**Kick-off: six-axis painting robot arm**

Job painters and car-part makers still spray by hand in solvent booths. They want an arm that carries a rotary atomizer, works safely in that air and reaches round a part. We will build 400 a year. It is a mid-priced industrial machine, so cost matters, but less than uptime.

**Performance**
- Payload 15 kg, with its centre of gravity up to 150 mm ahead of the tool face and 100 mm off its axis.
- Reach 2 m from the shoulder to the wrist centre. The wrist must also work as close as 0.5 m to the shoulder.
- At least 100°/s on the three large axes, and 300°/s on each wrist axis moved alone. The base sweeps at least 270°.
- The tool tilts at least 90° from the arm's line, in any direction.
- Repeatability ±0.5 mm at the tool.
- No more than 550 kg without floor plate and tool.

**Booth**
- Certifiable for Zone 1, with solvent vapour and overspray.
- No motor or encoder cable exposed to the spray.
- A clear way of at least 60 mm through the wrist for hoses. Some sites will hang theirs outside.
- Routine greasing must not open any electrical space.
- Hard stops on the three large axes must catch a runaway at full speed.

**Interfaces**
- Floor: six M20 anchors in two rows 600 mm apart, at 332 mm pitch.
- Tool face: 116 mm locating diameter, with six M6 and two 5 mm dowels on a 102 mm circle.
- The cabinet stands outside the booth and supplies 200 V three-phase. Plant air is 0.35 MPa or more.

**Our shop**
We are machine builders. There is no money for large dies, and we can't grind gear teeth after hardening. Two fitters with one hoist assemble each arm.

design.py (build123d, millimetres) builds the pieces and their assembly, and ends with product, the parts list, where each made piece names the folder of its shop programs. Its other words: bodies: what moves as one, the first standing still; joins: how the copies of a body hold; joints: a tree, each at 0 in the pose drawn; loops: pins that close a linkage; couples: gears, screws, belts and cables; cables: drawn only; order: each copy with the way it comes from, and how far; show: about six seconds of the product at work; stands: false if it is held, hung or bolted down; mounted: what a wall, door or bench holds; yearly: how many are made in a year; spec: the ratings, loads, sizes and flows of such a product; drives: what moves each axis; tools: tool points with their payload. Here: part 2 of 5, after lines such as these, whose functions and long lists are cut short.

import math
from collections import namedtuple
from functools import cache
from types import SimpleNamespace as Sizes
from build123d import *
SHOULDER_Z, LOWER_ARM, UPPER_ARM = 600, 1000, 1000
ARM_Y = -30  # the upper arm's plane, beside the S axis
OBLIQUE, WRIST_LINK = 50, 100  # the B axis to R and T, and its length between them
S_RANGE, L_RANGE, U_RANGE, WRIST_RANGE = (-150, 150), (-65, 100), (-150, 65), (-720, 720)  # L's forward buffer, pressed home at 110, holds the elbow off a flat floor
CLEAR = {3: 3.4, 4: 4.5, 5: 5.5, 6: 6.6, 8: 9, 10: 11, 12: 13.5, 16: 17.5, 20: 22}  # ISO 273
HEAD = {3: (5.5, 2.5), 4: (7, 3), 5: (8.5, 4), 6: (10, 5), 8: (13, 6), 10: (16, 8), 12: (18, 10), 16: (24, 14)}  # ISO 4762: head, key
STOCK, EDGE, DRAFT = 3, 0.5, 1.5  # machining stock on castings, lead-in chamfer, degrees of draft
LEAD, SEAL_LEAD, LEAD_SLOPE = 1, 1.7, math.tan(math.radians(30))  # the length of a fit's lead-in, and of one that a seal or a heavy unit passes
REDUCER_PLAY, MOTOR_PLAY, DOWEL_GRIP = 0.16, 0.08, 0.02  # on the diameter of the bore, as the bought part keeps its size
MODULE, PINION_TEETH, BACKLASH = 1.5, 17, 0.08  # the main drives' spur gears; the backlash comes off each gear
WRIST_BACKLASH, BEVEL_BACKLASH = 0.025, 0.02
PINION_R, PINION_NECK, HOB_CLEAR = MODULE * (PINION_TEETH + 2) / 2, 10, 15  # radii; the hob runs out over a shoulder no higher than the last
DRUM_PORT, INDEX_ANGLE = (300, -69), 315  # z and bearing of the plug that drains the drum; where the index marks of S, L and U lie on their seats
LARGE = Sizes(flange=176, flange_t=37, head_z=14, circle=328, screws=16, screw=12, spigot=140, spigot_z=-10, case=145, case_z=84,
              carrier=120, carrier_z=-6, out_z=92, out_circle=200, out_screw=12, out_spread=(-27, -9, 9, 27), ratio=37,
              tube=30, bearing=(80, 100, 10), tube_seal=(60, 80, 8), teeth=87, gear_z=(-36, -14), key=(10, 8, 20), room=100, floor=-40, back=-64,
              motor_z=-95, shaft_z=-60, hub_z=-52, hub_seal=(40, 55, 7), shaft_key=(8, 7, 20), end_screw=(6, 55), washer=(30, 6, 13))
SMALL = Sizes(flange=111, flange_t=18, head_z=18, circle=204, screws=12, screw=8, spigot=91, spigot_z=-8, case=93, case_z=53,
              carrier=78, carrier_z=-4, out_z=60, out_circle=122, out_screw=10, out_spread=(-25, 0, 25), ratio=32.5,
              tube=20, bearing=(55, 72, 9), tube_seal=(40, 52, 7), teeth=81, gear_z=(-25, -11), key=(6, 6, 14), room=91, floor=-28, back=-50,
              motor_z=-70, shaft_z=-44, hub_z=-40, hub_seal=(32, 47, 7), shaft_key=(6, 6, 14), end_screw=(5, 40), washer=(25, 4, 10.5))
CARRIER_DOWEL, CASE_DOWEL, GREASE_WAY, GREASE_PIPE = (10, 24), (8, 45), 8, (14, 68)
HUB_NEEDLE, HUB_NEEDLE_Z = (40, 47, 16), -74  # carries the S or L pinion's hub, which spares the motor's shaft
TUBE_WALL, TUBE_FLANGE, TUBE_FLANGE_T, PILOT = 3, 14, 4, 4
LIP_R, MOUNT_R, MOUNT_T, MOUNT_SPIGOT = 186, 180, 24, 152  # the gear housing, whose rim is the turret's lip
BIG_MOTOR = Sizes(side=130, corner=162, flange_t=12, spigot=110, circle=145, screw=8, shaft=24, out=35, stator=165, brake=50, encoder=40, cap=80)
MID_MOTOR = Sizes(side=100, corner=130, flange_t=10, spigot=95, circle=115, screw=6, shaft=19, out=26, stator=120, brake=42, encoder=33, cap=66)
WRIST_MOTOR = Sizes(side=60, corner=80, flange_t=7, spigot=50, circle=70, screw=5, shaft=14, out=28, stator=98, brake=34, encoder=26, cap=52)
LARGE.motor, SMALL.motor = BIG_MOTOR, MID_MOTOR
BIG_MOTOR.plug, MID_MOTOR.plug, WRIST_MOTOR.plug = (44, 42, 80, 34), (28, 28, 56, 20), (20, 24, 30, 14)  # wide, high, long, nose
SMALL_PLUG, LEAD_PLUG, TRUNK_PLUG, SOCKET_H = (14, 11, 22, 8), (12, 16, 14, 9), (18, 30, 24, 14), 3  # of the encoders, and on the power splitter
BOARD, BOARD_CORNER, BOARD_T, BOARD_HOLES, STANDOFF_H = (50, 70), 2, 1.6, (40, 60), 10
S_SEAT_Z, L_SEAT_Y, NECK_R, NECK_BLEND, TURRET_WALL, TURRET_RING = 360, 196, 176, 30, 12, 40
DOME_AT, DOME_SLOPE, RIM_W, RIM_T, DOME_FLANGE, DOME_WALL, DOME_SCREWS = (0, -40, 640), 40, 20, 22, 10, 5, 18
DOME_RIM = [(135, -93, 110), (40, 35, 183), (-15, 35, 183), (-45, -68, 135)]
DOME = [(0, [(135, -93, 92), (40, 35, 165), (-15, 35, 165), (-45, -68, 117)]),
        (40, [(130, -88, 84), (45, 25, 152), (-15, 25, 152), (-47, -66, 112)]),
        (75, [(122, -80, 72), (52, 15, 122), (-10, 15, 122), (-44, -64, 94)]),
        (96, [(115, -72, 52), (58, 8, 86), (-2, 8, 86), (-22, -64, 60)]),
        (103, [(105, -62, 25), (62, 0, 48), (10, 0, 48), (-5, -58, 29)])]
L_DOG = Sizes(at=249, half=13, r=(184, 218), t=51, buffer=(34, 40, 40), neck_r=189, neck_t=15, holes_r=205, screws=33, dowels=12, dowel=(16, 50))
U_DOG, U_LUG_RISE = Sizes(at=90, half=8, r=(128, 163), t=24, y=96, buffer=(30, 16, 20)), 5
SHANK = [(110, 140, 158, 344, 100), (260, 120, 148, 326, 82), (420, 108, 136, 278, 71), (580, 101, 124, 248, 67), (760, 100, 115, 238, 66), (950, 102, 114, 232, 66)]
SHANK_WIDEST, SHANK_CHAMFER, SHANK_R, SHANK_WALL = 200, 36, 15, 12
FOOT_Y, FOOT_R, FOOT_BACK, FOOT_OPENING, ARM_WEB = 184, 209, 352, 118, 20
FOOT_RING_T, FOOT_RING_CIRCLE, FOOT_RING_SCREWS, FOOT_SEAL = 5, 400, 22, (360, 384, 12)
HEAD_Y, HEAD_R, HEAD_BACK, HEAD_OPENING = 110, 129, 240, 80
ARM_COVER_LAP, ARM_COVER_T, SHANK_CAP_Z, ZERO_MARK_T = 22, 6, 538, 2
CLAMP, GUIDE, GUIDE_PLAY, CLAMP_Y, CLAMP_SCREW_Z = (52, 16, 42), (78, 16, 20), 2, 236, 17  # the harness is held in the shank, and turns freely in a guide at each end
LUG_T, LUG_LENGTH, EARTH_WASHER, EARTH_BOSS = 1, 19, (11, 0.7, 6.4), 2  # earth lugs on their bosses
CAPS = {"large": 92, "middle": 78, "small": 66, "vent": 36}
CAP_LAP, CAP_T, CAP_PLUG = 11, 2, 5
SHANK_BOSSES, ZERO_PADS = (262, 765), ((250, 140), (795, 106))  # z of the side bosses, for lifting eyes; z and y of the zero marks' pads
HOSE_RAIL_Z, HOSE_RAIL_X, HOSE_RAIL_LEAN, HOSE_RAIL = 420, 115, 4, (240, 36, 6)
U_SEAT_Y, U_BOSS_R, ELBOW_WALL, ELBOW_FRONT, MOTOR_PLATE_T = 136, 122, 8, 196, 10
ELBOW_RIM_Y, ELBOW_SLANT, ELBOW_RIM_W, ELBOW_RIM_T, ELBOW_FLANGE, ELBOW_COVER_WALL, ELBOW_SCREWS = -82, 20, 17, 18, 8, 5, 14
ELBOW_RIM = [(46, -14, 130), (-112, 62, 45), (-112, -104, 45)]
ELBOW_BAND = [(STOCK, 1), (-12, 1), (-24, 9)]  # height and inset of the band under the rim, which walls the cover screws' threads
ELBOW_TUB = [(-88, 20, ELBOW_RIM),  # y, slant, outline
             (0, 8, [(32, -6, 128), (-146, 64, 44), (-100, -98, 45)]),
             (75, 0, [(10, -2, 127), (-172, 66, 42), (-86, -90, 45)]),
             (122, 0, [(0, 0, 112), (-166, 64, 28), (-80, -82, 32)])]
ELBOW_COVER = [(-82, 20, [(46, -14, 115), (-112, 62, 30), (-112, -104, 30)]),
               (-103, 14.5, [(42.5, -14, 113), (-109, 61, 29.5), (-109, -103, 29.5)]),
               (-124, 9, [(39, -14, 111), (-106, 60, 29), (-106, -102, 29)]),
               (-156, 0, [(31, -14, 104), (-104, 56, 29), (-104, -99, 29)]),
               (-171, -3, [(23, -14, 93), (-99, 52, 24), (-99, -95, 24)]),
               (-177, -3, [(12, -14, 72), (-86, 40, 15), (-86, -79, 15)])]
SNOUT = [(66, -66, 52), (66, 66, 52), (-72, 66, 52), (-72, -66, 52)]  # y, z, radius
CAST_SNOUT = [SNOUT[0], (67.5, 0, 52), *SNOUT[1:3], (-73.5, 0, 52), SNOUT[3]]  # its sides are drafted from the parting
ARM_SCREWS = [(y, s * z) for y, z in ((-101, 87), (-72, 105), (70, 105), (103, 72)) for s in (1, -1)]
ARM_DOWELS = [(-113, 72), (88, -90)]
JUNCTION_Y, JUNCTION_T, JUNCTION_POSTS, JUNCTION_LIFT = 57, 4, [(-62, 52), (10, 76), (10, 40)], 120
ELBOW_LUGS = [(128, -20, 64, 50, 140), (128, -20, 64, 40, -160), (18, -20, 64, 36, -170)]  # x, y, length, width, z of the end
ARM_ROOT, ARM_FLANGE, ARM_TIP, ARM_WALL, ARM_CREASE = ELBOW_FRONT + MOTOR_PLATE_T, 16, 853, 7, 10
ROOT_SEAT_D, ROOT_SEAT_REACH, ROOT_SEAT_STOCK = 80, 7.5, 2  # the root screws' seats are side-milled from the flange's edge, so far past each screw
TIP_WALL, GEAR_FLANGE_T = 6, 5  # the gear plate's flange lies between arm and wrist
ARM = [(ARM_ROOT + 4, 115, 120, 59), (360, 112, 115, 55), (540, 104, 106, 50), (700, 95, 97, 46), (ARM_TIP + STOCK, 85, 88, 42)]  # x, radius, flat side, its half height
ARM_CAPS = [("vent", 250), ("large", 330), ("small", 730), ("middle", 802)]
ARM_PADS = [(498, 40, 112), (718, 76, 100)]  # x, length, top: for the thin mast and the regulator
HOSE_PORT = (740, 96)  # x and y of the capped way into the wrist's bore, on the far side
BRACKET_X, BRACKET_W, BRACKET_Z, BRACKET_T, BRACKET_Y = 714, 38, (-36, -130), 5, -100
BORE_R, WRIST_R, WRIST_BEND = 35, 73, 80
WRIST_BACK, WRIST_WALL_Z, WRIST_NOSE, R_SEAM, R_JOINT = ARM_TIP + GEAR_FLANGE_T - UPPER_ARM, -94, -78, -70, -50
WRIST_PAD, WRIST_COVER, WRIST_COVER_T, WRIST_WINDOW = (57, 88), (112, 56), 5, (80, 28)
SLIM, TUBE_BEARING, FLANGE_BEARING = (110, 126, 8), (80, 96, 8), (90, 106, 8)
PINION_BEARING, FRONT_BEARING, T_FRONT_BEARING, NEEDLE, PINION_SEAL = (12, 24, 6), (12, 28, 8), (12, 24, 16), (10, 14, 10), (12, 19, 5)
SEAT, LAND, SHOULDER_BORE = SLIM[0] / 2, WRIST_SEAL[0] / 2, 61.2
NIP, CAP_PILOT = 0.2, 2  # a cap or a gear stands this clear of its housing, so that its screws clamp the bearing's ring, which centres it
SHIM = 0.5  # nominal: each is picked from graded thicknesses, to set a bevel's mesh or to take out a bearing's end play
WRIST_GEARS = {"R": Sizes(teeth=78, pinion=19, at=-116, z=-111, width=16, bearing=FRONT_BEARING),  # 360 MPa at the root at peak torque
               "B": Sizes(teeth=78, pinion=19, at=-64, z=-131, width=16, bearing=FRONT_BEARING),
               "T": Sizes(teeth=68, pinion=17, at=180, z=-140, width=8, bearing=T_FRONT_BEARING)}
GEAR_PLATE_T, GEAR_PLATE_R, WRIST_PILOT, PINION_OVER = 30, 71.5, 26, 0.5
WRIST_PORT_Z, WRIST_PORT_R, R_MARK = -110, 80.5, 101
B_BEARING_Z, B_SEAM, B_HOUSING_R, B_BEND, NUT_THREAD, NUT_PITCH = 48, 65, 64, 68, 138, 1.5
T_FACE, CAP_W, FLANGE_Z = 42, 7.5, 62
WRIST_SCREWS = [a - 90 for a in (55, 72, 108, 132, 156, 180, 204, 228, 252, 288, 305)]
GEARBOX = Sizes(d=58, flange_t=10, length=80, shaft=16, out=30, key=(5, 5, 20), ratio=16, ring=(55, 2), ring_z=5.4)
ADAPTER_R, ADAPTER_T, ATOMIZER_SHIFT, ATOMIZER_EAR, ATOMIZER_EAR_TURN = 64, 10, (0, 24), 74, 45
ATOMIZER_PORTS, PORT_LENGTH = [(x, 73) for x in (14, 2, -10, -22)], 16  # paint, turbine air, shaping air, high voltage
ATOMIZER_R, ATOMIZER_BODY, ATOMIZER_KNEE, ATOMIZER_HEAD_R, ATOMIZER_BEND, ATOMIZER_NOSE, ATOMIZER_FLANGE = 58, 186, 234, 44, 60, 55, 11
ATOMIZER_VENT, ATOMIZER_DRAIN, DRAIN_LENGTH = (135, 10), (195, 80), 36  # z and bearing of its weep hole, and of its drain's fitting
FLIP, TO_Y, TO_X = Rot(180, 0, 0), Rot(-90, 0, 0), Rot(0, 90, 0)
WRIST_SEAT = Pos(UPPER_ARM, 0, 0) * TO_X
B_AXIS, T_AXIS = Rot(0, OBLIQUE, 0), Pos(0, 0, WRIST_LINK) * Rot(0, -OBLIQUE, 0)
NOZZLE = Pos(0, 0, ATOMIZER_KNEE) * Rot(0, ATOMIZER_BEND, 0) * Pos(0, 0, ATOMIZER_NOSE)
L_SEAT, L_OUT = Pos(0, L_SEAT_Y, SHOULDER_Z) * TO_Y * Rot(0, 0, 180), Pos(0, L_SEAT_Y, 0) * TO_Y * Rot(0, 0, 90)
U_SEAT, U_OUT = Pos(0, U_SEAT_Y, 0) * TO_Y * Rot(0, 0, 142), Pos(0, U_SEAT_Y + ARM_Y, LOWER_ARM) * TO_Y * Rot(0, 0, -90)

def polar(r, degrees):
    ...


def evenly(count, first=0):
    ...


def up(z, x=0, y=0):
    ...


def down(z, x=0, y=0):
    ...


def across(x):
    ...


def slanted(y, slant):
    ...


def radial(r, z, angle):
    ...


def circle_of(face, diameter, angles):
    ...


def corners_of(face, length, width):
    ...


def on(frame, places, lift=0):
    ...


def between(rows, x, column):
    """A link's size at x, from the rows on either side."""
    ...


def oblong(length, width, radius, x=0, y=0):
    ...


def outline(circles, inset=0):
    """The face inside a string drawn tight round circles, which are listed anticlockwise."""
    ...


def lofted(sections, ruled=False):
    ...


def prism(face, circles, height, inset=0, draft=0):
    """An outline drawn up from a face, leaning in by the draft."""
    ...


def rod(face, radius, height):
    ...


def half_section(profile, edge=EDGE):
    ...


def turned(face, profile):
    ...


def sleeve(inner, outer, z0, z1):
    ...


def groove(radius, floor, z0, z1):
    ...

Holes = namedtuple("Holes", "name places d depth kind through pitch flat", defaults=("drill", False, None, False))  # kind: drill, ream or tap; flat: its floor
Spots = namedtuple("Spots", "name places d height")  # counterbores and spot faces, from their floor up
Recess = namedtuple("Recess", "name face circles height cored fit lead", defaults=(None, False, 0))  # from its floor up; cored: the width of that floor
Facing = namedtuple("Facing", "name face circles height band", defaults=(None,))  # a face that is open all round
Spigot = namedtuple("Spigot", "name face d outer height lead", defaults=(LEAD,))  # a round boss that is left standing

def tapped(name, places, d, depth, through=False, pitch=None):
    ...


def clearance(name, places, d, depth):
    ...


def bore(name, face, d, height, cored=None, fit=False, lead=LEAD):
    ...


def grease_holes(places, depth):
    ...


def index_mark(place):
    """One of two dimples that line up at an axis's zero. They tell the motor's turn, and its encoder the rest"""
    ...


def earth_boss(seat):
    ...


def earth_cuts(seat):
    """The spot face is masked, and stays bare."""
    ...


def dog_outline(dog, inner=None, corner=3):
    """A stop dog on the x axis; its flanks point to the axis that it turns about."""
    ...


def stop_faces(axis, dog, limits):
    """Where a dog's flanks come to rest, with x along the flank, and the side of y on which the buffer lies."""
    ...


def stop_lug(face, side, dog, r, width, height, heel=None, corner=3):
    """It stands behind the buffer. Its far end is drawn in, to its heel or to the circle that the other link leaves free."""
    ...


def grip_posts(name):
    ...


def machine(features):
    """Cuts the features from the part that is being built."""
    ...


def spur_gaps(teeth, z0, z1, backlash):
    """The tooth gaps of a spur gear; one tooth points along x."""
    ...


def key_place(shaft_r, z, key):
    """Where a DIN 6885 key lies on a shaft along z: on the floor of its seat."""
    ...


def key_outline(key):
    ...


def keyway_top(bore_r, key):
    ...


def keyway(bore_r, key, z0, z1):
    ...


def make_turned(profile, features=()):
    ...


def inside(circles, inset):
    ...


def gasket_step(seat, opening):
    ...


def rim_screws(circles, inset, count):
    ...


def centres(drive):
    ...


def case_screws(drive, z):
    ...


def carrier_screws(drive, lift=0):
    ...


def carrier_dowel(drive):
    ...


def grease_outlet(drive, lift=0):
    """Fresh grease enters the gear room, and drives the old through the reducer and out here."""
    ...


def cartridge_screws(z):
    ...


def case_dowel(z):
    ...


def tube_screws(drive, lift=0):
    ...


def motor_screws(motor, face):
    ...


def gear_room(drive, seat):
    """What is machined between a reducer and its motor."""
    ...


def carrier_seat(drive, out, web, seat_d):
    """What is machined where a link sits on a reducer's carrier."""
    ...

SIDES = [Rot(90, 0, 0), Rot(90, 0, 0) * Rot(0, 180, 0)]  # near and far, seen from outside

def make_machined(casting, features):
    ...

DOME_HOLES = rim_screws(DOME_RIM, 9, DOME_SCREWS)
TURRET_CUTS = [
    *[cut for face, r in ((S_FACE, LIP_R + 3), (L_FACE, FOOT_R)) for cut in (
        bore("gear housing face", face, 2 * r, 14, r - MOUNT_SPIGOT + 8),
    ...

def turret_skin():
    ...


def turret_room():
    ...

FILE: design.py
def make_cored(skin, room, features):
    with BuildPart() as piece:
        add(skin)
        add(room, mode=Mode.SUBTRACT)
        machine(features)
    return piece.part


def make_turret():
    return make_cored(turret_skin(), turret_room(), TURRET_CUTS)


DOME_CUTS = [Facing("gasket face", FLIP, [(x, -y, r + 4) for x, y, r in DOME_RIM[::-1]], STOCK + 1, RIM_W + 14),
             clearance("screws", [p * FLIP for p in DOME_HOLES], 6, DOME_FLANGE - 5), Spots("screw seats", on(up(DOME_FLANGE - 5), DOME_HOLES), 11, 8)]


@cache
def dome_skin():
    with BuildPart() as skin:
        add(prism(up(-STOCK), DOME_RIM, DOME_FLANGE + STOCK, draft=3))
        add(lofted([up(z) * outline(circles) for z, circles in DOME]))
    return skin.part


@cache
def dome_room():
    """As cast, it clears the L motor by 8."""
    walls = ((STOCK + 1, DOME_WALL + 1), (3, DOME_WALL + 1), (4.5, 4.5), (DOME_WALL, 2), (DOME_WALL, 1))  # down and in; thickest at the flange, which feeds it
    return lofted([up(z - drop) * outline(circles, inset) for (drop, inset), (z, circles) in zip(walls, DOME)])


def make_shoulder_dome():
    return make_cored(dome_skin(), dome_room(), DOME_CUTS)


# ======== Lower arm
def shank_section(z, half, near, far, flat, inset=0):
    r = SHANK_R
    right = [(flat - 4, near + r, r), (half - r - 1.5, min(near + SHANK_CHAMFER + 4, SHANK_WIDEST - 14), r), (half - r - 10, SHANK_WIDEST, r + 10), (flat - 14, far - r - 5, r + 5)]
    return up(z) * outline(right + [(-x, y, q) for x, y, q in right[::-1]], inset)


def cap_holes(size, face):
    return circle_of(face, CAPS[size] - 9, evenly(4, 45))


def cap_pad(seat, size):
    return prism(seat * up(-5), [(0, 0, CAPS[size] / 2 + 0.5)], 5 + CAP_T, draft=3)


def cap_cuts(seat, size, wall, blind=False):
    return [bore("cap seat", seat, CAPS[size] + 1, 8), bore("cap bore", seat * up(-wall), CAPS[size] - 2 * CAP_LAP, wall, fit=True), tapped("cap screws", cap_holes(size, seat), 4, 8 if blind else wall, not blind)]


def arm_cover_screws(opening, face=Pos()):
    return circle_of(face, 2 * opening + ARM_COVER_LAP, evenly(8 if opening == FOOT_OPENING else 6))


FOOT, ARM_HEAD = TO_Y, up(LOWER_ARM) * TO_Y
FOOT_RING_GAP = L_DOG.half + 0.5  # degrees each way from the dog's middle
FOOT_RING_HOLES = circle_of(Pos(), FOOT_RING_CIRCLE, [FOOT_RING_GAP + 3 + k * (354 - 2 * FOOT_RING_GAP) / (FOOT_RING_SCREWS - 1) for k in range(FOOT_RING_SCREWS)])
DOG_SEAT = FOOT * down(FOOT_Y) * Rot(0, 0, -L_DOG.at)
DOG_HOLES, DOG_PINS = ([Pos(L_DOG.holes_r, side * y) for side in (1, -1)] for y in (L_DOG.screws, L_DOG.dowels))
DOG_CUTS = [Spots("screw seats", on(up(L_DOG.t - 12), DOG_HOLES), 17, 12), clearance("screws", on(up(L_DOG.t - 12), DOG_HOLES), 10, L_DOG.t - 12),
            Holes("dowels", [pin * FLIP for pin in DOG_PINS], L_DOG.dowel[0] - DOWEL_GRIP, L_DOG.dowel[1] / 2 + 1, "ream")]
SIDE_BOSSES = [Pos(0, SHANK_WIDEST, z) * Rot(0, turn, 0) * up(between(SHANK, z, 1)) for z in SHANK_BOSSES for turn in (90, -90)]
SHANK_CAP = Pos(0, round(between(SHANK, SHANK_CAP_Z, 2)), SHANK_CAP_Z) * SIDES[0]
HOSE_RAIL_SEAT = Pos(HOSE_RAIL_X, SHANK_WIDEST, HOSE_RAIL_Z) * Rot(0, 90 - HOSE_RAIL_LEAN, 0)
HOSE_RAIL_HOLES = [Pos(x, 0) for x in (-90, 90)]
FOOT_WEB, HEAD_WEB = L_SEAT_Y + LARGE.out_z, U_SEAT_Y + ARM_Y + SMALL.out_z
GUIDE_SEATS, GUIDE_HOLES = (FOOT * up(FOOT_WEB + ARM_WEB, 0, -100), ARM_HEAD * up(HEAD_WEB + ARM_WEB + 9, 0, 74)), [Pos(x, 0) for x in (-12, 12)]
CLAMP_SEAT, CLAMP_HOLES = Pos(0, CLAMP_Y, SHANK_CAP_Z) * SIDES[0], [Pos(x, 0) for x in (-20, 20)]  # behind the shank's cap
ARM_EARTH = FOOT * up(FOOT_WEB + ARM_WEB + EARTH_BOSS, 68) * Rot(0, 0, 180)
LOWER_ARM_CUTS = [
    bore("foot ring face", FOOT * down(FOOT_Y), 2 * FOOT_R + 32, STOCK + 1, 49), bore("seal seat", FOOT * down(FOOT_Y + FOOT_SEAL[2]), FOOT_SEAL[1], FOOT_SEAL[2], 12, True, SEAL_LEAD),
    Recess("gate flat", FOOT * down(SHANK_WIDEST + 2, 0, FOOT_R + 14), oblong(72, 30, 12), 22),
    tapped("foot ring screws", on(DOG_SEAT, FOOT_RING_HOLES), 6, 13), tapped("dog screws", on(DOG_SEAT, DOG_HOLES), 10, 23),
    Holes("dog dowels", on(DOG_SEAT, DOG_PINS), L_DOG.dowel[0] + DOWEL_GRIP, L_DOG.dowel[1] / 2 + 1, "ream"),
    *carrier_seat(LARGE, L_OUT, ARM_WEB - 1.5, LARGE.washer[0] + 3), *carrier_seat(SMALL, U_OUT, ARM_WEB - 1.5, SMALL.washer[0] + 3), *cap_cuts(SHANK_CAP, "middle", SHANK_WALL + 6),
    tapped("lifting eyes", on(Pos(), SIDE_BOSSES, 23), 12, 22),
    index_mark(FOOT * radial(FOOT_R, FOOT_Y + 6, INDEX_ANGLE + 180)), index_mark(ARM_HEAD * radial(HEAD_R - 2.8, HEAD_Y + 5, INDEX_ANGLE)),
    *[cut for face, r in ((FOOT * up(FOOT_BACK), FOOT_OPENING), (ARM_HEAD * up(HEAD_BACK), HEAD_OPENING)) for cut in (
        Facing("cover seat", face, [(0, 0, r + 38)], STOCK + 1, 42), gasket_step(face, [(0, 0, r)]), tapped("cover screws", arm_cover_screws(r, face), 6, 12))],
    *[tapped("guide screws", on(seat, GUIDE_HOLES), 4, 9.5) for seat in GUIDE_SEATS], tapped("clamp screws", on(CLAMP_SEAT, CLAMP_HOLES), 4, 9.5), *earth_cuts(ARM_EARTH),
    tapped("hose rail screws", on(HOSE_RAIL_SEAT, HOSE_RAIL_HOLES), 6, 9)]


@cache
def lower_arm_skin():
    with BuildPart() as skin:
        add(lofted([shank_section(*row) for row in SHANK]))
        add(turned(FOOT, [(0, 100), (FOOT_R + 38, 100), (FOOT_R + 19, FOOT_Y - STOCK), (0, FOOT_Y - STOCK)]), mode=Mode.SUBTRACT)
        add(turned(FOOT, [(0, FOOT_Y - STOCK), (FOOT_R - 0.5, FOOT_Y - STOCK), (FOOT_R, SHANK_WIDEST), (FOOT_R - 10, 245), (FOOT_R - 28, 295), (FOOT_R - 46, 338),
                          (FOOT_OPENING + 30, FOOT_BACK + STOCK), (0, FOOT_BACK + STOCK)]))
        add(turned(ARM_HEAD, [(0, HEAD_Y), (HEAD_R - 3, HEAD_Y), (HEAD_R, SHANK_WIDEST), (HEAD_R - 7, 226), (HEAD_OPENING + 30, HEAD_BACK + STOCK), (0, HEAD_BACK + STOCK)]))
        add([turned(boss, [(0, -8), (15, -8), (12, 22), (0, 23)]) for boss in SIDE_BOSSES])
        add([cap_pad(SHANK_CAP, "middle"), prism(ARM_HEAD * Rot(0, 0, U_DOG.at) * down(U_DOG.y + U_DOG.t), dog_outline(U_DOG), U_DOG.t, draft=DRAFT)])
        for place in on(HOSE_RAIL_SEAT, HOSE_RAIL_HOLES):
            add(turned(place, [(0, -13), (16, -13), (13, 0), (0, 0)]))
        for z, y in ZERO_PADS:
            add(prism(Pos(0, y + 16, z) * SIDES[0], [(8, 0, 12), (-8, 0, 12)], 16, draft=8))
        add(turned(FOOT, [(0, 170), (LARGE.flange + 9, 170), (LARGE.flange + 7, 240), (LARGE.case + 20, FOOT_WEB - PILOT - 5), (LARGE.case + 12, FOOT_WEB - PILOT), (0, FOOT_WEB - PILOT)]), mode=Mode.SUBTRACT)
        add(turned(ARM_HEAD, [(0, 100), (SMALL.flange + 6, 100), (SMALL.flange + 4, HEAD_WEB - PILOT - 6), (SMALL.flange - 2, HEAD_WEB - PILOT), (0, HEAD_WEB - PILOT)]), mode=Mode.SUBTRACT)
    return skin.part


@cache
def lower_arm_room():
    """The cable way from the foot to the head"""
    foot_y, head_y = FOOT_WEB + ARM_WEB, HEAD_WEB + ARM_WEB
    with BuildPart() as room:
        add(lofted([shank_section(*row, SHANK_WALL) for row in SHANK]))
        add(turned(FOOT, [(0, 100), (FOOT_R + 52, 100), (FOOT_R + 27, 203), (FOOT_R - 12, 245), (LARGE.case + 28, foot_y - 12), (LARGE.case + 10, foot_y + 1), (0, foot_y + 1)]), mode=Mode.SUBTRACT)
        add(turned(ARM_HEAD, [(0, 100), (HEAD_R, 100), (HEAD_R - 2, head_y - 16), (HEAD_R - 22, head_y + 1), (0, head_y + 1)]), mode=Mode.SUBTRACT)
        for face, drive, y, back, r in ((FOOT, LARGE, foot_y, FOOT_BACK, FOOT_OPENING), (ARM_HEAD, SMALL, head_y, HEAD_BACK, HEAD_OPENING)):
            hole = drive.tube + TUBE_FLANGE + 4
            add(turned(face, [(0, y - 30), (hole, y - 30), (hole + 1, y), (r + 36, y), (r + 30, back - 22), (r, back - 19), (r, back + 10), (0, back + 10)]))
        add(rod(SHANK_CAP * up(-30), CAPS["middle"] / 2 - CAP_LAP - STOCK, 40))
        add([earth_boss(ARM_EARTH), *[prism(seat, oblong(*size[:2], 4), -14, draft=-10) for seat, size in ((CLAMP_SEAT, CLAMP), (GUIDE_SEATS[1], GUIDE))]], mode=Mode.SUBTRACT)
    return room.part


def make_lower_arm():
    return make_cored(lower_arm_skin(), lower_arm_room(), LOWER_ARM_CUTS)


# ======== Elbow housing and its cover
def arm_outline(radius, flat, half):
    return [(0, 0, radius), (ARM_CREASE - flat, half - 4, ARM_CREASE), (ARM_CREASE - flat, 4 - half, ARM_CREASE)]


ELBOW_SEAT = slanted(ELBOW_RIM_Y, ELBOW_SLANT)
ELBOW_HOLES = rim_screws(ELBOW_RIM, 7.5, ELBOW_SCREWS)
ARM_HOLES, ARM_PINS, PLATE_HOLES = [Pos(*p) for p in ARM_SCREWS], [Pos(*p) for p in ARM_DOWELS], [Pos(y, -z) for y, z in ARM_DOWELS]
U_STOPS = stop_faces(Pos(0, U_SEAT_Y + U_LUG_RISE) * TO_Y, U_DOG, [-limit for limit in U_RANGE])
U_PORT, ELBOW_BACK = U_SEAT * radial(U_BOSS_R, -19, 150), Pos(0, U_SEAT_Y + SMALL.back + 1) * SIDES[0]
JUNCTION_HOLES, JUNCTION_SEAT = [Pos(*p) for p in JUNCTION_POSTS], ELBOW_BACK * up(JUNCTION_LIFT)
ELBOW_POSTS = on(ELBOW_BACK, JUNCTION_HOLES + grip_posts("U"))
U_PAD, U_PAD_OUTLINE = U_SEAT * down(SMALL.motor_z, centres(SMALL)), oblong(MID_MOTOR.side + 2, MID_MOTOR.side + 2, 18)
MAST_SEAT, MAST_HOLES = up(ELBOW_LUGS[0][4], *ELBOW_LUGS[0][:2]), [Pos(x, 0) for x in (-22, 22)]
ELBOW_CUTS = [
    bore("reducer face", U_SEAT, 2 * U_BOSS_R + 8, U_LUG_RISE + STOCK + 1, 42), tapped("reducer screws", on(U_SEAT, case_screws(SMALL, 0)), SMALL.screw, 20),
    Recess("motor pad", U_PAD, inside(U_PAD_OUTLINE, -1.5), STOCK + 1), *gear_room(SMALL, U_SEAT),
    Facing("cover seat", ELBOW_SEAT, inside(ELBOW_RIM, -6), 8, ELBOW_RIM_W + 12), gasket_step(ELBOW_SEAT, inside(ELBOW_RIM, ELBOW_RIM_W)),
    tapped("cover screws", on(ELBOW_SEAT, ELBOW_HOLES), 5, 10),
    Facing("arm face", across(ELBOW_FRONT), inside(SNOUT, -4), STOCK + 1, 44), tapped("arm screws", on(across(ELBOW_FRONT), ARM_HOLES), 8, 17),
    Holes("arm dowels", on(across(ELBOW_FRONT), ARM_PINS), 6, 11, "ream"),
    Facing("mast pad", MAST_SEAT, oblong(70, 56, 10), STOCK + 1), tapped("mast screws", on(MAST_SEAT, MAST_HOLES), 6, 12), tapped("lifting eye", [MAST_SEAT], 10, 18),
    tapped("hose clips", [Pos(x, y - width / 2 - 1.5, z - math.copysign(12, z)) * SIDES[0] for x, y, _, width, z in ELBOW_LUGS], 8, 12),
    Spots("post seats", ELBOW_POSTS, 14, 3), tapped("posts", ELBOW_POSTS, 5, 10),
    grease_holes([U_PORT], U_BOSS_R - SMALL.room + 1), index_mark(Pos(0, U_SEAT_Y) * TO_Y * radial(U_BOSS_R, -5, INDEX_ANGLE))]


@cache
def elbow_skin():
    with BuildPart() as skin:
        add(prism(across(50), CAST_SNOUT, ELBOW_FRONT + STOCK - 50))
        split(bisect_by=Plane(ELBOW_SEAT * up(-3)), keep=Keep.BOTTOM)
        add(lofted([slanted(y, slant) * outline(circles) for y, slant, circles in ELBOW_TUB]))
        add(lofted([ELBOW_SEAT * up(z) * outline(ELBOW_RIM, inset) for z, inset in ELBOW_BAND], True))
        add(rod(U_SEAT * down(STOCK), U_BOSS_R, 45))
        for face, side in U_STOPS:  # each lug steps back to clear the lower arm's head
            add([stop_lug(face * up(-6), side, U_DOG, (U_BOSS_R - 16, U_DOG.r[1]), 34, 35), stop_lug(face, side, U_DOG, (HEAD_R + 2, U_DOG.r[1]), 34, 6)])
        for x, y, length, width, z in ELBOW_LUGS:
            root = math.copysign(112, z)
            add(prism(up(root, x, y), oblong(length + 3, width + 3, 8), z - root + STOCK * (z > 0), draft=2))
        add(turned(U_SEAT, [(0, SMALL.floor + STOCK), (SMALL.room - 7, SMALL.floor + STOCK), (SMALL.room - STOCK, 5), (0, 5)]), mode=Mode.SUBTRACT)
    return skin.part


@cache
def elbow_room():
    with BuildPart() as room:
        add(prism(across(58), SNOUT, ELBOW_FRONT - 58 - 26, ELBOW_WALL))
        add(lofted([slanted(min(y, ELBOW_TUB[-1][0] - ELBOW_WALL), slant) * outline(circles, ELBOW_WALL) for y, slant, circles in ELBOW_TUB]))
        add(prism(across(ELBOW_FRONT - 30), arm_outline(*ARM[0][1:]), 40, ARM_WALL))
        add(prism(ELBOW_SEAT * up(-ELBOW_RIM_T), ELBOW_RIM, 80, -2), mode=Mode.SUBTRACT)
        add(prism(ELBOW_SEAT * up(-ELBOW_RIM_T - 1), ELBOW_RIM, ELBOW_RIM_T + 12, ELBOW_RIM_W))
        add(turned(U_SEAT, [(0, SMALL.back), (SMALL.room, SMALL.back), (U_BOSS_R + 6, -28), (U_BOSS_R + 6, 0), (0, 0)]), mode=Mode.SUBTRACT)
        add(prism(U_PAD * up(STOCK), U_PAD_OUTLINE, -50), mode=Mode.SUBTRACT)
        add([rod(U_SEAT * down(SMALL.floor + STOCK + 1, x), diameter / 2 - 1, 60) for x, diameter in ((0, SMALL.tube_seal[0]), (centres(SMALL), SMALL.hub_seal[0]))])
    return room.part


def make_elbow_housing():
    return make_cored(elbow_skin(), elbow_room(), ELBOW_CUTS)


ELBOW_COVER_CUTS = [Facing("gasket face", FLIP, [(x, -y, r + 4) for x, y, r in ELBOW_RIM[::-1]], STOCK + 1, ELBOW_RIM_W + 22),
                    clearance("screws", [p * FLIP for p in ELBOW_HOLES], 5, ELBOW_FLANGE - 4), Spots("screw seats", on(up(ELBOW_FLANGE - 4), ELBOW_HOLES), 9.5, 7)]


@cache
def elbow_cover_skin():
    with BuildPart() as skin:
        add(prism(up(-STOCK), ELBOW_RIM, ELBOW_FLANGE + STOCK, draft=3))
        add(lofted([ELBOW_SEAT.inverse() * slanted(y, slant) * outline(circles) for y, slant, circles in ELBOW_COVER]))
    return skin.part


@cache
def elbow_cover_room():
    drops = (STOCK + 2, 4, 3, 4, ELBOW_COVER_WALL, ELBOW_COVER_WALL)
    return lofted([ELBOW_SEAT.inverse() * slanted(y + drop, slant) * outline(circles, ELBOW_COVER_WALL) for drop, (y, slant, circles) in zip(drops, ELBOW_COVER)])


def make_elbow_cover():
    return make_cored(elbow_cover_skin(), elbow_cover_room(), ELBOW_COVER_CUTS)


# ======== Upper arm
def pinion_at(axis):
    gears = WRIST_GEARS[axis]
    return polar(MODULE * (gears.teeth + gears.pinion) / 2, gears.at)


def ring_teeth(axis, over=0):
    gears = WRIST_GEARS[axis]
    return gears.z - over, gears.z + gears.width + over


GEAR_PLATE = [(0, 0, GEAR_PLATE_R), *[(*pinion_at(axis), WRIST_GEARS[axis].bearing[1] / 2 + 3) for axis in "TRB"]]
GEAR_FLANGE, TIP_FACE = [(-z, y, r) for y, z, r in arm_outline(*ARM[-1][1:])], WRIST_SEAT * up(WRIST_BACK - GEAR_FLANGE_T)
WRIST_HOLES = circle_of(Pos(), 157, WRIST_SCREWS)
ARM_CAP_SEATS = [(size, Pos(x, -round(between(ARM, x, 2)), 0) * SIDES[0]) for size, x in ARM_CAPS] + [("large", Pos(*HOSE_PORT) * TO_Y)]
THIN_MAST_SEAT, REGULATOR_SEAT = (up(z, x) for x, _, z in ARM_PADS)
REGULATOR_HOLES = [Pos(x, 0) for x in (-33, 33)]
BRACKET_SEAT, BRACKET_HOLES = Pos(BRACKET_X, BRACKET_Y, 0) * SIDES[0], [Pos(x, BRACKET_Z[0] - 9) for x in (-10, 10)]
ROOT_SEATS = [across(ARM_ROOT + ARM_FLANGE) * Pos(Vector(p) + Vector(p).normalized() * (ROOT_SEAT_D / 2 - ROOT_SEAT_REACH)) for p in ARM_SCREWS]
UPPER_ARM_CUTS = [
    Facing("root face", across(ARM_ROOT) * FLIP, inside(SNOUT, -4), STOCK + 1, 44),
    clearance("root screws", [p * FLIP for p in on(across(ARM_ROOT), ARM_HOLES)], 8, ARM_FLANGE), Spots("root screw seats", ROOT_SEATS, ROOT_SEAT_D, 2 * ROOT_SEAT_STOCK),
    Holes("root dowels", [p * FLIP for p in on(across(ARM_ROOT), ARM_PINS)], 6 - DOWEL_GRIP, 11, "ream"),
    tapped("motor plate screws", [p * FLIP for p in on(across(ARM_ROOT), PLATE_HOLES)], 5, 9.5),
    Facing("wrist face", TIP_FACE, [(0, 0, 102)], STOCK + 1, 36),
    Recess("wrist pilot", TIP_FACE * up(-WRIST_PILOT), inside(GEAR_PLATE, -0.15), WRIST_PILOT, 4),
    tapped("wrist screws", on(TIP_FACE, WRIST_HOLES), 5, 12),
    *[cut for size, seat in ARM_CAP_SEATS[:-1] for cut in cap_cuts(seat, size, 16)], *cap_cuts(*ARM_CAP_SEATS[-1][::-1], 20, blind=True),
    *[Facing("pad", up(z, x), oblong(length + 10, 50, 10), STOCK + 1) for x, length, z in ARM_PADS],
    tapped("thin mast", [THIN_MAST_SEAT], 8, 16, True), tapped("regulator screws", on(REGULATOR_SEAT, REGULATOR_HOLES), 4, 18, True),
    tapped("bracket screws", on(BRACKET_SEAT, BRACKET_HOLES), 4, 16, True)]


@cache
def upper_arm_skin():
    with BuildPart() as skin:
        add(lofted([across(x) * outline(arm_outline(*row)) for x, *row in ARM]))
        add(prism(across(ARM_ROOT - STOCK), SNOUT, STOCK + ARM_FLANGE + ROOT_SEAT_STOCK))
        for x, length, z in ARM_PADS:
            add(prism(up(z - 16, x), oblong(length + 6, 44, 10), 16 + STOCK, draft=5))
        add([cap_pad(seat, size) for size, seat in ARM_CAP_SEATS[:-1]])
        add(prism(Pos(*HOSE_PORT) * TO_Y * up(-26), [(0, 0, CAPS["large"] / 2 + 6)], 28, draft=3))
        add(prism(BRACKET_SEAT * up(-18, 0, BRACKET_Z[0] - 9), oblong(BRACKET_W, 18, 6), 18, draft=3))
    return skin.part

@cache
def upper_arm_room():
    with BuildPart() as room:
        add(lofted([across(x - 12 * (k == 0)) * outline(arm_outline(*row), TIP_WALL if x > ARM_TIP else ARM_WALL) for k, (x, *row) in enumerate(ARM)]))
        split(bisect_by=Plane.YZ.offset(ARM_TIP - 20), keep=Keep.BOTTOM)
        add(prism(TIP_FACE * up(-22), GEAR_PLATE, 32, 1.5))
        for size, seat in ARM_CAP_SEATS:
            add(rod(seat * up(-24), CAPS[size] / 2 - CAP_LAP - STOCK, 34))
    return room.part


def make_upper_arm():
    return make_cored(upper_arm_skin(), upper_arm_room(), UPPER_ARM_CUTS)


# ======== Wrist housings
def elbow_pipe(radius, bend, before, after):
    """A round body that comes up z and bends by the wrist's angle toward x; its ends lie that far before and after the corner."""
    tangent = bend * math.tan(math.radians(OBLIQUE / 2))
    with BuildPart() as pipe:
        revolve(up(-tangent) * Rot(0, 0, 90) * outline([(0, 0, radius)]), Axis((bend, 0, -tangent), (0, 1, 0)), OBLIQUE)
        add([rod(up(-before) * Rot(0, 0, 90), radius, before - tangent), rod(B_AXIS * up(tangent) * Rot(0, 0, 90), radius, after - tangent)])
    return pipe.part


def bend_ports(radius, bend):
    """A grease inlet and its outlet, on either side of an elbow's middle"""
    middle = Pos(bend, 0, -bend * math.tan(math.radians(OBLIQUE / 2))) * Rot(0, OBLIQUE / 2, 0) * Pos(-bend, 0)
    return [middle * radial(radius, 0, a) for a in (90, 270)]


WRIST_PORTS, R_PORTS = [radial(WRIST_PORT_R, WRIST_PORT_Z, a) for a in (0, 180)], bend_ports(WRIST_R, WRIST_BEND)
CAP_GAP, SEAT_DEPTH = CAP_PILOT + NIP, SLIM[2] - CAP_PILOT - NIP
WRIST_COVER_SEAT = Pos(0, -WRIST_PAD[1], (WRIST_BACK + WRIST_NOSE) / 2) * SIDES[0]
WRIST_COVER_HOLES = corners_of(Pos(), 96, 38)
GEAR_PLATE_HOLES, GEAR_PLATE_PINS = circle_of(Pos(), 133, (-28, 30, 78, 126, 208)) + [Pos(0, -72)], circle_of(Pos(), 133, (0, 148))
R_CAP_HOLES, R_JOINT_HOLES = circle_of(Pos(), 135, evenly(8)), circle_of(Pos(), 135, evenly(8, 22.5))
WRIST_BASE_CUTS = [
    Facing("arm face", down(WRIST_BACK), [(0, 0, 108)], STOCK + 1),
    bore("gear room", down(WRIST_WALL_Z), 122, WRIST_WALL_Z - WRIST_BACK, 8),
    *[bore("pinion room", down(z, *pinion_at(axis)), MODULE * WRIST_GEARS[axis].pinion + 4.5, z - WRIST_BACK) for axis, z in zip("RBT", (WRIST_WALL_Z, WRIST_WALL_Z, ring_teeth("T", 3)[1]))],
    Holes("needle bearings", [down(WRIST_WALL_Z, *pinion_at(axis)) for axis in "RB"], NEEDLE[1] - 0.03, NEEDLE[2], "ream", flat=True),
    tapped("gear plate screws", [p * FLIP for p in on(up(WRIST_BACK), GEAR_PLATE_HOLES)], 5, 12),
    Holes("gear plate dowels", [p * FLIP for p in on(up(WRIST_BACK), GEAR_PLATE_PINS)], 4 - DOWEL_GRIP, 8, "ream"),
    Facing("cap face", up(WRIST_NOSE - CAP_GAP), [(0, 0, 108)], STOCK + 1),
    bore("bearing shoulder", up(WRIST_WALL_Z - 1), 122, WRIST_NOSE - WRIST_WALL_Z + 1, 8), bore("R bearing seat", up(WRIST_NOSE - SLIM[2]), SLIM[1], SEAT_DEPTH, 4, True, EDGE),
    tapped("cap screws", on(up(WRIST_NOSE - CAP_GAP), R_CAP_HOLES), 4, 8.5), grease_holes(WRIST_PORTS, 20),
    Spots("wrist screw seats", on(up(WRIST_BACK + 15), WRIST_HOLES), 9.5, 49), clearance("wrist screws", [p * FLIP for p in on(up(WRIST_BACK), WRIST_HOLES)], 5, 15),
    Facing("cover seat", WRIST_COVER_SEAT, oblong(124, 72, 6), STOCK + 1), Recess("window", WRIST_COVER_SEAT * up(-30), oblong(*WRIST_WINDOW, 9), 30),
    gasket_step(WRIST_COVER_SEAT, oblong(*WRIST_WINDOW, 9)), tapped("cover screws", on(WRIST_COVER_SEAT, WRIST_COVER_HOLES), 4, 8.5)]


@cache
def wrist_base_skin():
    z0, z1 = WRIST_BACK - STOCK, WRIST_NOSE - CAP_GAP + STOCK
    with BuildPart() as skin:
        add(turned(Pos(), [(0, z0), (ARM[-1][1] + 0.5, z0), (WRIST_R + 0.5, z1), (0, z1)]))
        add(prism(up(z0), oblong(2 * WRIST_PAD[0] + 4, 70, 4, 0, 35 - WRIST_PAD[1] - STOCK - 0.5), z1 - z0, draft=DRAFT))
    return skin.part


def wrist_base_room():
    return rod(up(WRIST_BACK - 10), 58, WRIST_NOSE - WRIST_BACK + 20)


def make_wrist_base():
    return make_cored(wrist_base_skin(), wrist_base_room(), WRIST_BASE_CUTS)


B_FACE, NUT_Z = B_BEARING_Z + SLIM[2] - 0.3, B_BEARING_Z - 6
R_HOUSING_END = [(0, NUT_Z - 4), (SHOULDER_BORE, NUT_Z - 4), (SHOULDER_BORE, B_BEARING_Z), (SLIM[1] / 2, B_BEARING_Z), (SLIM[1] / 2, B_FACE - EDGE), (SLIM[1] / 2 + EDGE, B_FACE),
                 (NUT_THREAD / 2 - 1, B_FACE), (NUT_THREAD / 2, B_FACE - 1), (NUT_THREAD / 2, NUT_Z + 2.5), (NUT_THREAD / 2 - 1.2, NUT_Z + 2.5), (NUT_THREAD / 2 - 1.2, NUT_Z - 0.5),
                 (WRIST_R + 5, NUT_Z - 0.5), (WRIST_R + 5, B_FACE + 5), (0, B_FACE + 5)]  # what the lathe takes away
R_HOUSING_CUTS = [Facing("sleeve face", down(R_JOINT), [(0, 0, WRIST_R + 3)], STOCK + 1, 22), bore("bearing shoulder", down(R_JOINT + 11), 2 * SHOULDER_BORE, 11, 6),
                  bore("bearing seat", down(R_JOINT + SLIM[2] / 2), SLIM[1], SLIM[2] / 2, 4, True, EDGE), tapped("sleeve screws", on(down(R_JOINT), R_JOINT_HOLES), 4, 9.5),
                  grease_holes(R_PORTS, 11), index_mark(B_AXIS * radial(WRIST_R, NUT_Z - 3, 90))]


@cache
def r_housing_skin():
    return elbow_pipe(WRIST_R, WRIST_BEND, STOCK - R_JOINT, B_FACE + STOCK)


@cache
def r_housing_room():
    with BuildPart() as room:
        add(elbow_pipe(WRIST_R - 9.5, WRIST_BEND, 40, 40))
        add([rod(down(-39), SHOULDER_BORE - 2.5, 20), rod(B_AXIS * up(39), SHOULDER_BORE - 2.5, 30)])
    return room.part


def make_r_housing():
    with BuildPart() as housing:
        add(make_cored(r_housing_skin(), r_housing_room(), R_HOUSING_CUTS))
        add(turned(B_AXIS, R_HOUSING_END), mode=Mode.SUBTRACT)
    return housing.part


B_NECK_Z, IDLER_BORE, IDLER_WAY, B_CORNER = B_BEARING_Z + NIP, 46, B_SEAM + 8, up(WRIST_LINK) * Rot(0, 0, 180)
B_RING_HOLES, T_CAP_HOLES, B_PORTS = circle_of(Pos(), 102.6, evenly(12, 15)), circle_of(Pos(), 117, evenly(8, 22.5)), on(B_CORNER, bend_ports(B_HOUSING_R, B_BEND))
B_HOUSING_CUTS = [
    Facing("neck face", down(B_NECK_Z), [(0, 0, B_HOUSING_R + 3)], STOCK + 1, 30), Spigot("B bearing seat", down(B_SEAM), SLIM[0], 2 * B_HOUSING_R + 6, B_SEAM - B_NECK_Z),
    bore("idler way", down(IDLER_WAY), 2 * IDLER_BORE, IDLER_WAY - B_NECK_Z, 6), bore("idler bearing seat", down(B_BEARING_Z + 4 + SHIM), TUBE_BEARING[1], 4 + SHIM - NIP, 4, True, EDGE),
    tapped("bevel ring screws", on(down(B_NECK_Z), B_RING_HOLES), 3, 8),
    Facing("cap face", T_AXIS * up(T_FACE - CAP_GAP), [(0, 0, B_HOUSING_R + 3)], STOCK + 1, 30),
    bore("bearing shoulder", T_AXIS * up(T_FACE - 13), 102, 13, 6), bore("T bearing seat", T_AXIS * up(T_FACE - FLANGE_BEARING[2]), FLANGE_BEARING[1], SEAT_DEPTH, 4, True, EDGE),
    tapped("cap screws", on(T_AXIS * up(T_FACE - CAP_GAP), T_CAP_HOLES), 4, 8.5), grease_holes(B_PORTS, 10), index_mark(radial(B_HOUSING_R, B_SEAM + 2, 90))]


@cache
def b_housing_skin():
    return B_CORNER * elbow_pipe(B_HOUSING_R, B_BEND, WRIST_LINK - B_NECK_Z + STOCK, T_FACE - CAP_GAP + STOCK)


@cache
def b_housing_room():
    with BuildPart() as room:
        add(B_CORNER * elbow_pipe(B_HOUSING_R - 8.5, B_BEND, 32, 32))
        for end in (down(IDLER_WAY - 1), T_AXIS * up(T_FACE - 12)):
            split(bisect_by=Plane(end), keep=Keep.BOTTOM)
        add([rod(down(IDLER_WAY), IDLER_BORE - 2.5, 36), rod(T_AXIS * up(T_FACE - 13), 48.5, 22)])
    return room.part


def make_b_housing():
    return make_cored(b_housing_skin(), b_housing_room(), B_HOUSING_CUTS)


# ======== Atomizer
ATOMIZER_HOLES = circle_of(Pos(), 2 * ATOMIZER_EAR, [ATOMIZER_EAR_TURN + a for a in (-9, 9, 171, 189)])
ATOMIZER_EARS = [(p.position.X, p.position.Y, 11) for p in ATOMIZER_HOLES]
DRAIN_SEAT = radial(ATOMIZER_HEAD_R, *ATOMIZER_DRAIN) * Rot(0, 50, 0)


def make_atomizer_flange():
    with BuildPart() as flange:
        with BuildSketch():
            Circle(ATOMIZER_R + 4)
            add(outline(ATOMIZER_EARS))
            add(outline([(0, 20, 38), (*ATOMIZER_PORTS[0], 13), (*ATOMIZER_PORTS[-1], 13)]))
        extrude(amount=ATOMIZER_FLANGE)
        add([turned(down(0, *port), sleeve(3, 5, 0, PORT_LENGTH)) for port in ATOMIZER_PORTS])
        machine([clearance("screws", on(up(ATOMIZER_FLANGE), ATOMIZER_HOLES), 6, ATOMIZER_FLANGE)])
    return flange.part


def make_atomizer_body():
    with BuildPart() as body:
        revolve(half_section([(0, ATOMIZER_FLANGE), (ATOMIZER_R, ATOMIZER_FLANGE, 3), (ATOMIZER_R - 1, ATOMIZER_BODY), (ATOMIZER_HEAD_R, ATOMIZER_BODY + 25),
                              (ATOMIZER_HEAD_R, ATOMIZER_KNEE), (0, ATOMIZER_KNEE)], 0), Axis.Z)
        with Locations(up(ATOMIZER_KNEE)):
            Sphere(ATOMIZER_HEAD_R + 0.5)
        add(turned(NOZZLE, [(0, -ATOMIZER_NOSE), (ATOMIZER_HEAD_R - 0.5, -ATOMIZER_NOSE), (36, 0), (0, 0)]))
        add(turned(DRAIN_SEAT, [(0, 0), (7, 0), (7, DRAIN_LENGTH - 4), (5.5, DRAIN_LENGTH - 4), (5.5, DRAIN_LENGTH), (0, DRAIN_LENGTH)]))
        machine([Holes("weep hole", [radial(ATOMIZER_R, *ATOMIZER_VENT)], 5, 8)])
    return body.part


def make_shaping_air_ring():
    return make_turned([(0, 0), (35, 0), (34, 10), (21, 36), (17, 36), (17, 22), (5, 22), (5, 12), (8, 12), (8, 6), (0, 6)])


def make_bell_cup():
    return make_turned([(0, 6.1), (7.9, 6.1), (7.9, 11.9), (4.95, 11.9), (4.95, 26), (9, 28), (15, 46), (14, 46), (6, 38), (0, 38)])


# ======== Gear housing of axes S and L
MOUNT_PAD = down(LARGE.motor_z, centres(LARGE))
TURRET_BOARD, TURRET_EARTH = down(LARGE.back + 2, -72), down(LARGE.back - EARTH_BOSS, -72)  # the S housing carries the board, the L housing the lug
HOUSING_GRIP, HOUSING_PORTS = down(LARGE.back + 2), circle_of(down(LARGE.back), 2 * LARGE.room - 30, (105, -105))
GEAR_HOUSING_CUTS = [
    Facing("reducer face", Pos(), [(0, 0, LIP_R)], STOCK + 1, 54), Spigot("seal land", up(-FOOT_SEAL[2] - 1), 2 * MOUNT_R, 2 * LIP_R + 2, FOOT_SEAL[2] + 1, SEAL_LEAD),
    clearance("reducer screws", case_screws(LARGE, 0), LARGE.screw, MOUNT_T + STOCK),
    Spots("cartridge screw seats", cartridge_screws(9 - MOUNT_T), 14, 9), clearance("cartridge screws", cartridge_screws(-MOUNT_T), 8, MOUNT_T),
    Holes("case dowel", [case_dowel(-MOUNT_T)], CASE_DOWEL[0] - DOWEL_GRIP, MOUNT_T, "ream", True), index_mark(radial(LIP_R, 3 - MOUNT_T, INDEX_ANGLE)),
    Facing("motor pad", MOUNT_PAD, oblong(BIG_MOTOR.side + 6, BIG_MOTOR.side + 6, 30), STOCK + 1),
    Spigot("turret spigot", down(-MOUNT_T), 2 * MOUNT_SPIGOT - 0.16, 2 * LIP_R + 2, 16.5, SEAL_LEAD), *gear_room(LARGE, Pos()),
    bore("needle seat", down(HUB_NEEDLE_Z + HUB_NEEDLE[2], centres(LARGE)), HUB_NEEDLE[1] - DOWEL_GRIP, HUB_NEEDLE_Z + HUB_NEEDLE[2] - LARGE.motor_z - 5 - LARGE.hub_seal[2], fit=True),
    grease_holes(HOUSING_PORTS, LARGE.floor - LARGE.back), Spots("post seats", on(HOUSING_GRIP, grip_posts("S")), 14, 3), tapped("posts", on(HOUSING_GRIP, grip_posts("S")), 5, 10),
    Spots("standoff seats", corners_of(TURRET_BOARD, *BOARD_HOLES), 9.5, 3), tapped("standoffs", corners_of(TURRET_BOARD, *BOARD_HOLES), 3, 8),
    *earth_cuts(TURRET_EARTH)]


@cache
def gear_housing_casting():
    d, lip_z = LARGE, -MOUNT_T - STOCK
    with BuildPart() as casting:
        revolve(half_section([(0, d.back), (d.room + 10, d.back), (d.room + 24, d.floor - 2), (MOUNT_SPIGOT + 2, d.floor), (MOUNT_SPIGOT + STOCK, lip_z), (LIP_R, lip_z),
                              (LIP_R - 0.5, -17), (MOUNT_R + STOCK, -13.5), (MOUNT_R + 2, STOCK), (d.spigot - 2, STOCK), (d.spigot - STOCK, d.spigot_z + 2), (d.room - STOCK, d.spigot_z + 2),
                              (d.room - 5, d.floor + STOCK), (0, d.floor + STOCK)], 0), Axis.Z)
        add(prism(down(d.floor + 1, centres(d)), oblong(BIG_MOTOR.side + 3, BIG_MOTOR.side + 3, 30), d.floor + 1 - d.motor_z + STOCK, draft=DRAFT))
        add(earth_boss(TURRET_EARTH))
        add([rod(down(0, x), diameter / 2 - 1, 120) for x, diameter in ((0, d.tube_seal[0]), (centres(d), d.hub_seal[0]))], mode=Mode.SUBTRACT)
    return casting.part


def make_gear_housing():
    return make_machined(gear_housing_casting(), GEAR_HOUSING_CUTS)


# ======== Main drives
FIT = 0.01  # comes off a shaft's radius in a slip fit


def centre_gear_section(drive):
    r, tip, (z0, z1) = drive.bearing[0] / 2, MODULE * (drive.teeth + 2) / 2, drive.gear_z
    return [(r, drive.floor), (r + 4, drive.floor), (r + 4, drive.floor + 1.5), (r + 12, drive.floor + 1.5), (r + 12, z0), (tip, z0), (tip, z1), (r, z1)]


def make_spur_gear(profile, teeth, z0, z1, features=(), way=None, backlash=WRIST_BACKLASH, way_angles=(0,)):
    with BuildPart() as gear:
        revolve(half_section(profile), Axis.Z)
        machine(features)
        if way:
            add([Rot(0, 0, a) * keyway(*way) for a in way_angles], mode=Mode.SUBTRACT)
        add(spur_gaps(teeth, z0, z1, backlash), mode=Mode.SUBTRACT)
    return gear.part


def centre_keyway(drive):
    return drive.bearing[0] / 2, drive.key, drive.floor, drive.gear_z[1]


def make_centre_gear(drive):
    return make_spur_gear(centre_gear_section(drive), drive.teeth, *drive.gear_z, way=centre_keyway(drive), backlash=BACKLASH)


def pinion_teeth(drive):
    return drive.gear_z[0] - 1, drive.gear_z[1] + 1


def pinion_screw_z(drive):
    return pinion_teeth(drive)[1] - drive.end_screw[0] - 1


def input_pinion_section(drive):
    (z0, z1), r, hub, end = pinion_teeth(drive), drive.motor.shaft / 2, drive.hub_seal[0] / 2, drive.motor_z + 4
    hole, head, relief = CLEAR[drive.end_screw[0]] / 2, HEAD[drive.end_screw[0]][0] / 2 + 0.5, keyway_top(r, drive.shaft_key) + 0.3
    return [(r, end), (hub, end, 1), (hub, drive.hub_z, hub - HOB_CLEAR), (PINION_NECK + 0.5, drive.hub_z), (PINION_NECK + 0.5, z0), (PINION_R, z0), (PINION_R, z1), (head, z1), (head, pinion_screw_z(drive)),
            (hole, pinion_screw_z(drive), 0), (hole, drive.shaft_z, 0), (relief, drive.shaft_z), (relief, drive.shaft_z - 3), (r, drive.shaft_z - 3, 0)]


def pinion_keyway(drive):
    return drive.motor.shaft / 2, drive.shaft_key, drive.motor_z + 4, drive.shaft_z - 2


def make_input_pinion(drive):
    return make_spur_gear(input_pinion_section(drive), PINION_TEETH, *pinion_teeth(drive), way=pinion_keyway(drive), backlash=BACKLASH)


def cable_tube_section(drive):
    r, top = drive.tube, drive.out_z + TUBE_FLANGE_T
    return [(r - TUBE_WALL, drive.back + 1, 1), (r - FIT, drive.back + 1, 1), (r - FIT, drive.out_z), (r + TUBE_FLANGE, drive.out_z), (r + TUBE_FLANGE, top), (r - TUBE_WALL, top, 2)]


def cable_tube_cuts(drive):
    return [clearance("screws", tube_screws(drive, TUBE_FLANGE_T), 4, TUBE_FLANGE_T)]


def make_cable_tube(drive):
    return make_turned(cable_tube_section(drive), cable_tube_cuts(drive))


CASE_CUTS = [tapped("cartridge screws", cartridge_screws(0), 8, 14), Holes("dowel", [case_dowel(0)], CASE_DOWEL[0] + DOWEL_GRIP, 12, "ream")]


def make_reducer_case(d, features=()):
    """The pin ring, with the outer races of the two main bearings."""
    r, seal_z = d.carrier + 0.5, d.case_z - 12
    with BuildPart() as case:
        revolve(half_section([(r, d.spigot_z), (d.spigot - FIT, d.spigot_z), *groove(d.spigot - FIT, d.spigot - 2.5, -6, -2), (d.spigot - FIT, 0), (d.flange, 0), (d.flange, d.flange_t),
                              (d.case, d.flange_t), (d.case, d.case_z), (d.carrier + 10, d.case_z), (d.carrier + 10, seal_z), (r, seal_z), (r, seal_z - 4), (r - 10, seal_z - 14),
                              (r - 10, 18), (r, 8)]), Axis.Z)
        machine([clearance("screws", case_screws(d, d.flange_t), d.screw, d.flange_t), *features])
        if d.head_z < d.flange_t:
            add([prism(Rot(0, 0, a) * up(d.head_z), [(d.circle / 2, 0, 13), (d.circle / 2 + 22, 0, 24)], d.flange_t) for a in evenly(d.screws, 180 / d.screws)], mode=Mode.SUBTRACT)
    return case.part


def carrier_cuts(d):
    return [tapped("output", carrier_screws(d), d.out_screw, 2 * d.out_screw), tapped("cable tube", tube_screws(d), 4, 10),
            Holes("dowel", [carrier_dowel(d)], CARRIER_DOWEL[0] - DOWEL_GRIP, CARRIER_DOWEL[1] / 2 + 1, "ream"), Holes("grease way", [grease_outlet(d)], GREASE_WAY, d.out_z - d.carrier_z, through=True)]


def make_reducer_carrier(d):
    """The output shaft; its crankshafts and lobed discs stay undrawn"""
    r, seal_z, (bore_d, seat_d, seat_w) = d.carrier - FIT, d.case_z - 12, d.bearing
    return make_turned([(seat_d / 2, d.carrier_z), (r, d.carrier_z), (r, 8.45), (r - 10, 18.45), (r - 10, seal_z - 14.45), (r, seal_z - 4.45), (r, d.out_z), (d.tube, d.out_z), (d.tube, 24),
                        (bore_d / 2, 24), (bore_d / 2, d.carrier_z + seat_w + 1), (seat_d / 2 - 3, d.carrier_z + seat_w + 1), (seat_d / 2 - 3, d.carrier_z + seat_w),
                        (seat_d / 2, d.carrier_z + seat_w)], carrier_cuts(d))


def centre_key(d):
    return key_place(d.bearing[0] / 2, sum(d.gear_z) / 2 - 1, d.key)


def make_reducer_input(d):
    r, z0, sun_z = d.bearing[0] / 2, d.floor - d.bearing[2], d.carrier_z + d.bearing[2]
    return make_turned([(d.tube + 1.5, z0), (r, z0), (r, d.gear_z[1]), (r + 3.5, d.gear_z[1]), (r + 3.5, d.carrier_z), (r, d.carrier_z), (r, sun_z), (r - 1, sun_z), (r - 1, 22), (d.tube + 1.5, 22)],
                       [Recess("key seat", centre_key(d), key_outline(d.key), d.key[1])])


# ======== Servo motors
def motor_sockets(m):
    """Where the power plug and the encoder plug sit."""
    return (Pos(0, m.side / 2 + SOCKET_H, -m.stator - m.brake / 2) * TO_Y, Pos(0, m.cap / 2 + SOCKET_H, -m.stator - m.brake - m.encoder / 2) * TO_Y)


def plug_nose(place, plug, swivels=False):
    """Round, with a flat that keys it; a motor's power socket swivels, and is keyed inside."""
    nose = rod(place * up(-6), plug[3] / 2, 6)
    return nose if swivels else nose - prism(place * up(-6, plug[3] / 2 + 4), oblong(10, 20, 1), 6)


def add_socket(place, plug, swivels=False):
    add(rod(place * up(-8), plug[0] / 2, 8))
    add(plug_nose(place, plug, swivels), mode=Mode.SUBTRACT)


def make_motor_stator(m):
    with BuildPart() as stator:
        with BuildSketch():
            Rectangle(m.side, m.side)
            Circle(m.corner / 2, mode=Mode.INTERSECT)
        extrude(amount=-m.flange_t)
        with BuildSketch():
            RegularPolygon(m.side / 2, 8, major_radius=False, rotation=22.5)
        extrude(amount=-m.stator)
        revolve(half_section(sleeve(0, m.spigot / 2 - FIT, -2, 3)), Axis.Z)
        r, core = m.shaft / 2 + 0.02, 0.3 * m.side + 0.5
        revolve(half_section([(0, -m.stator), (r, -m.stator), (r, 12 - m.stator), (core, 12 - m.stator), (core, -20), (r, -20), (r, 3), (0, 3)], 0), Axis.Z, mode=Mode.SUBTRACT)
        machine([clearance("screws", motor_screws(m, Pos()), m.screw, m.flange_t)])
    return stator.part


def shaft_key(drive):
    return key_place(drive.motor.shaft / 2, drive.motor.out - 5 - drive.shaft_key[2] / 2, drive.shaft_key)


def rotor_cuts(drive):
    return [Recess("key seat", shaft_key(drive), key_outline(drive.shaft_key), drive.shaft_key[1]), tapped("end", [up(drive.motor.out)], drive.end_screw[0], 18)]


def make_motor_rotor(m, features=()):
    """Shaft, magnet core, brake disc and code disc."""
    r, core, disc_z, end = m.shaft / 2 - FIT, 0.3 * m.side, -m.stator - 8, -m.stator - m.brake - 8
    return make_turned([(0, end), (m.cap / 4, end), (m.cap / 4, end + 2), (r, end + 2), (r, disc_z), (core, disc_z), (core, disc_z + 5), (r, disc_z + 5),
                        (r, 12.05 - m.stator), (core, 12.05 - m.stator), (core, -20.05), (r, -20.05), (r, m.out), (0, m.out)], features)


def make_motor_brake(m):
    with BuildPart() as brake:
        with BuildSketch(Plane.XY.offset(-m.stator)):
            RegularPolygon(m.side / 2, 8, major_radius=False, rotation=22.5)
            Circle(m.shaft / 2 + 1, mode=Mode.SUBTRACT)
        extrude(amount=-m.brake)
        add(rod(down(-m.stator), 0.3 * m.side + 1, 8.3), mode=Mode.SUBTRACT)
        add_socket(motor_sockets(m)[0], m.plug, True)
    return brake.part


def make_motor_encoder(m):
    top = -m.stator - m.brake
    with BuildPart() as encoder:
        revolve(half_section([(0, top - m.encoder), (m.cap / 2, top - m.encoder, 4), (m.cap / 2, top), (m.cap / 4 + 2, top), (m.cap / 4 + 2, top - 10), (0, top - 10)]), Axis.Z)
        add_socket(motor_sockets(m)[1] * Rot(0, 0, 90), SMALL_PLUG)
    return encoder.part


def make_plug(plug, swivels=False, angled=True):
    """An angled plug's cable leaves toward -y, a straight one's upward."""
    with BuildPart() as piece:
        add(prism(Pos(), oblong(plug[0], plug[2], plug[0] / 4, 0, angled * (plug[0] - plug[2]) / 2), plug[1]))
        add(plug_nose(Pos(), plug, swivels))
    return piece.part


# ======== Wrist drive line
WRIST_MOTOR_KEY = key_place(WRIST_MOTOR.shaft / 2, WRIST_MOTOR.out - 11.5, GEARBOX.key)
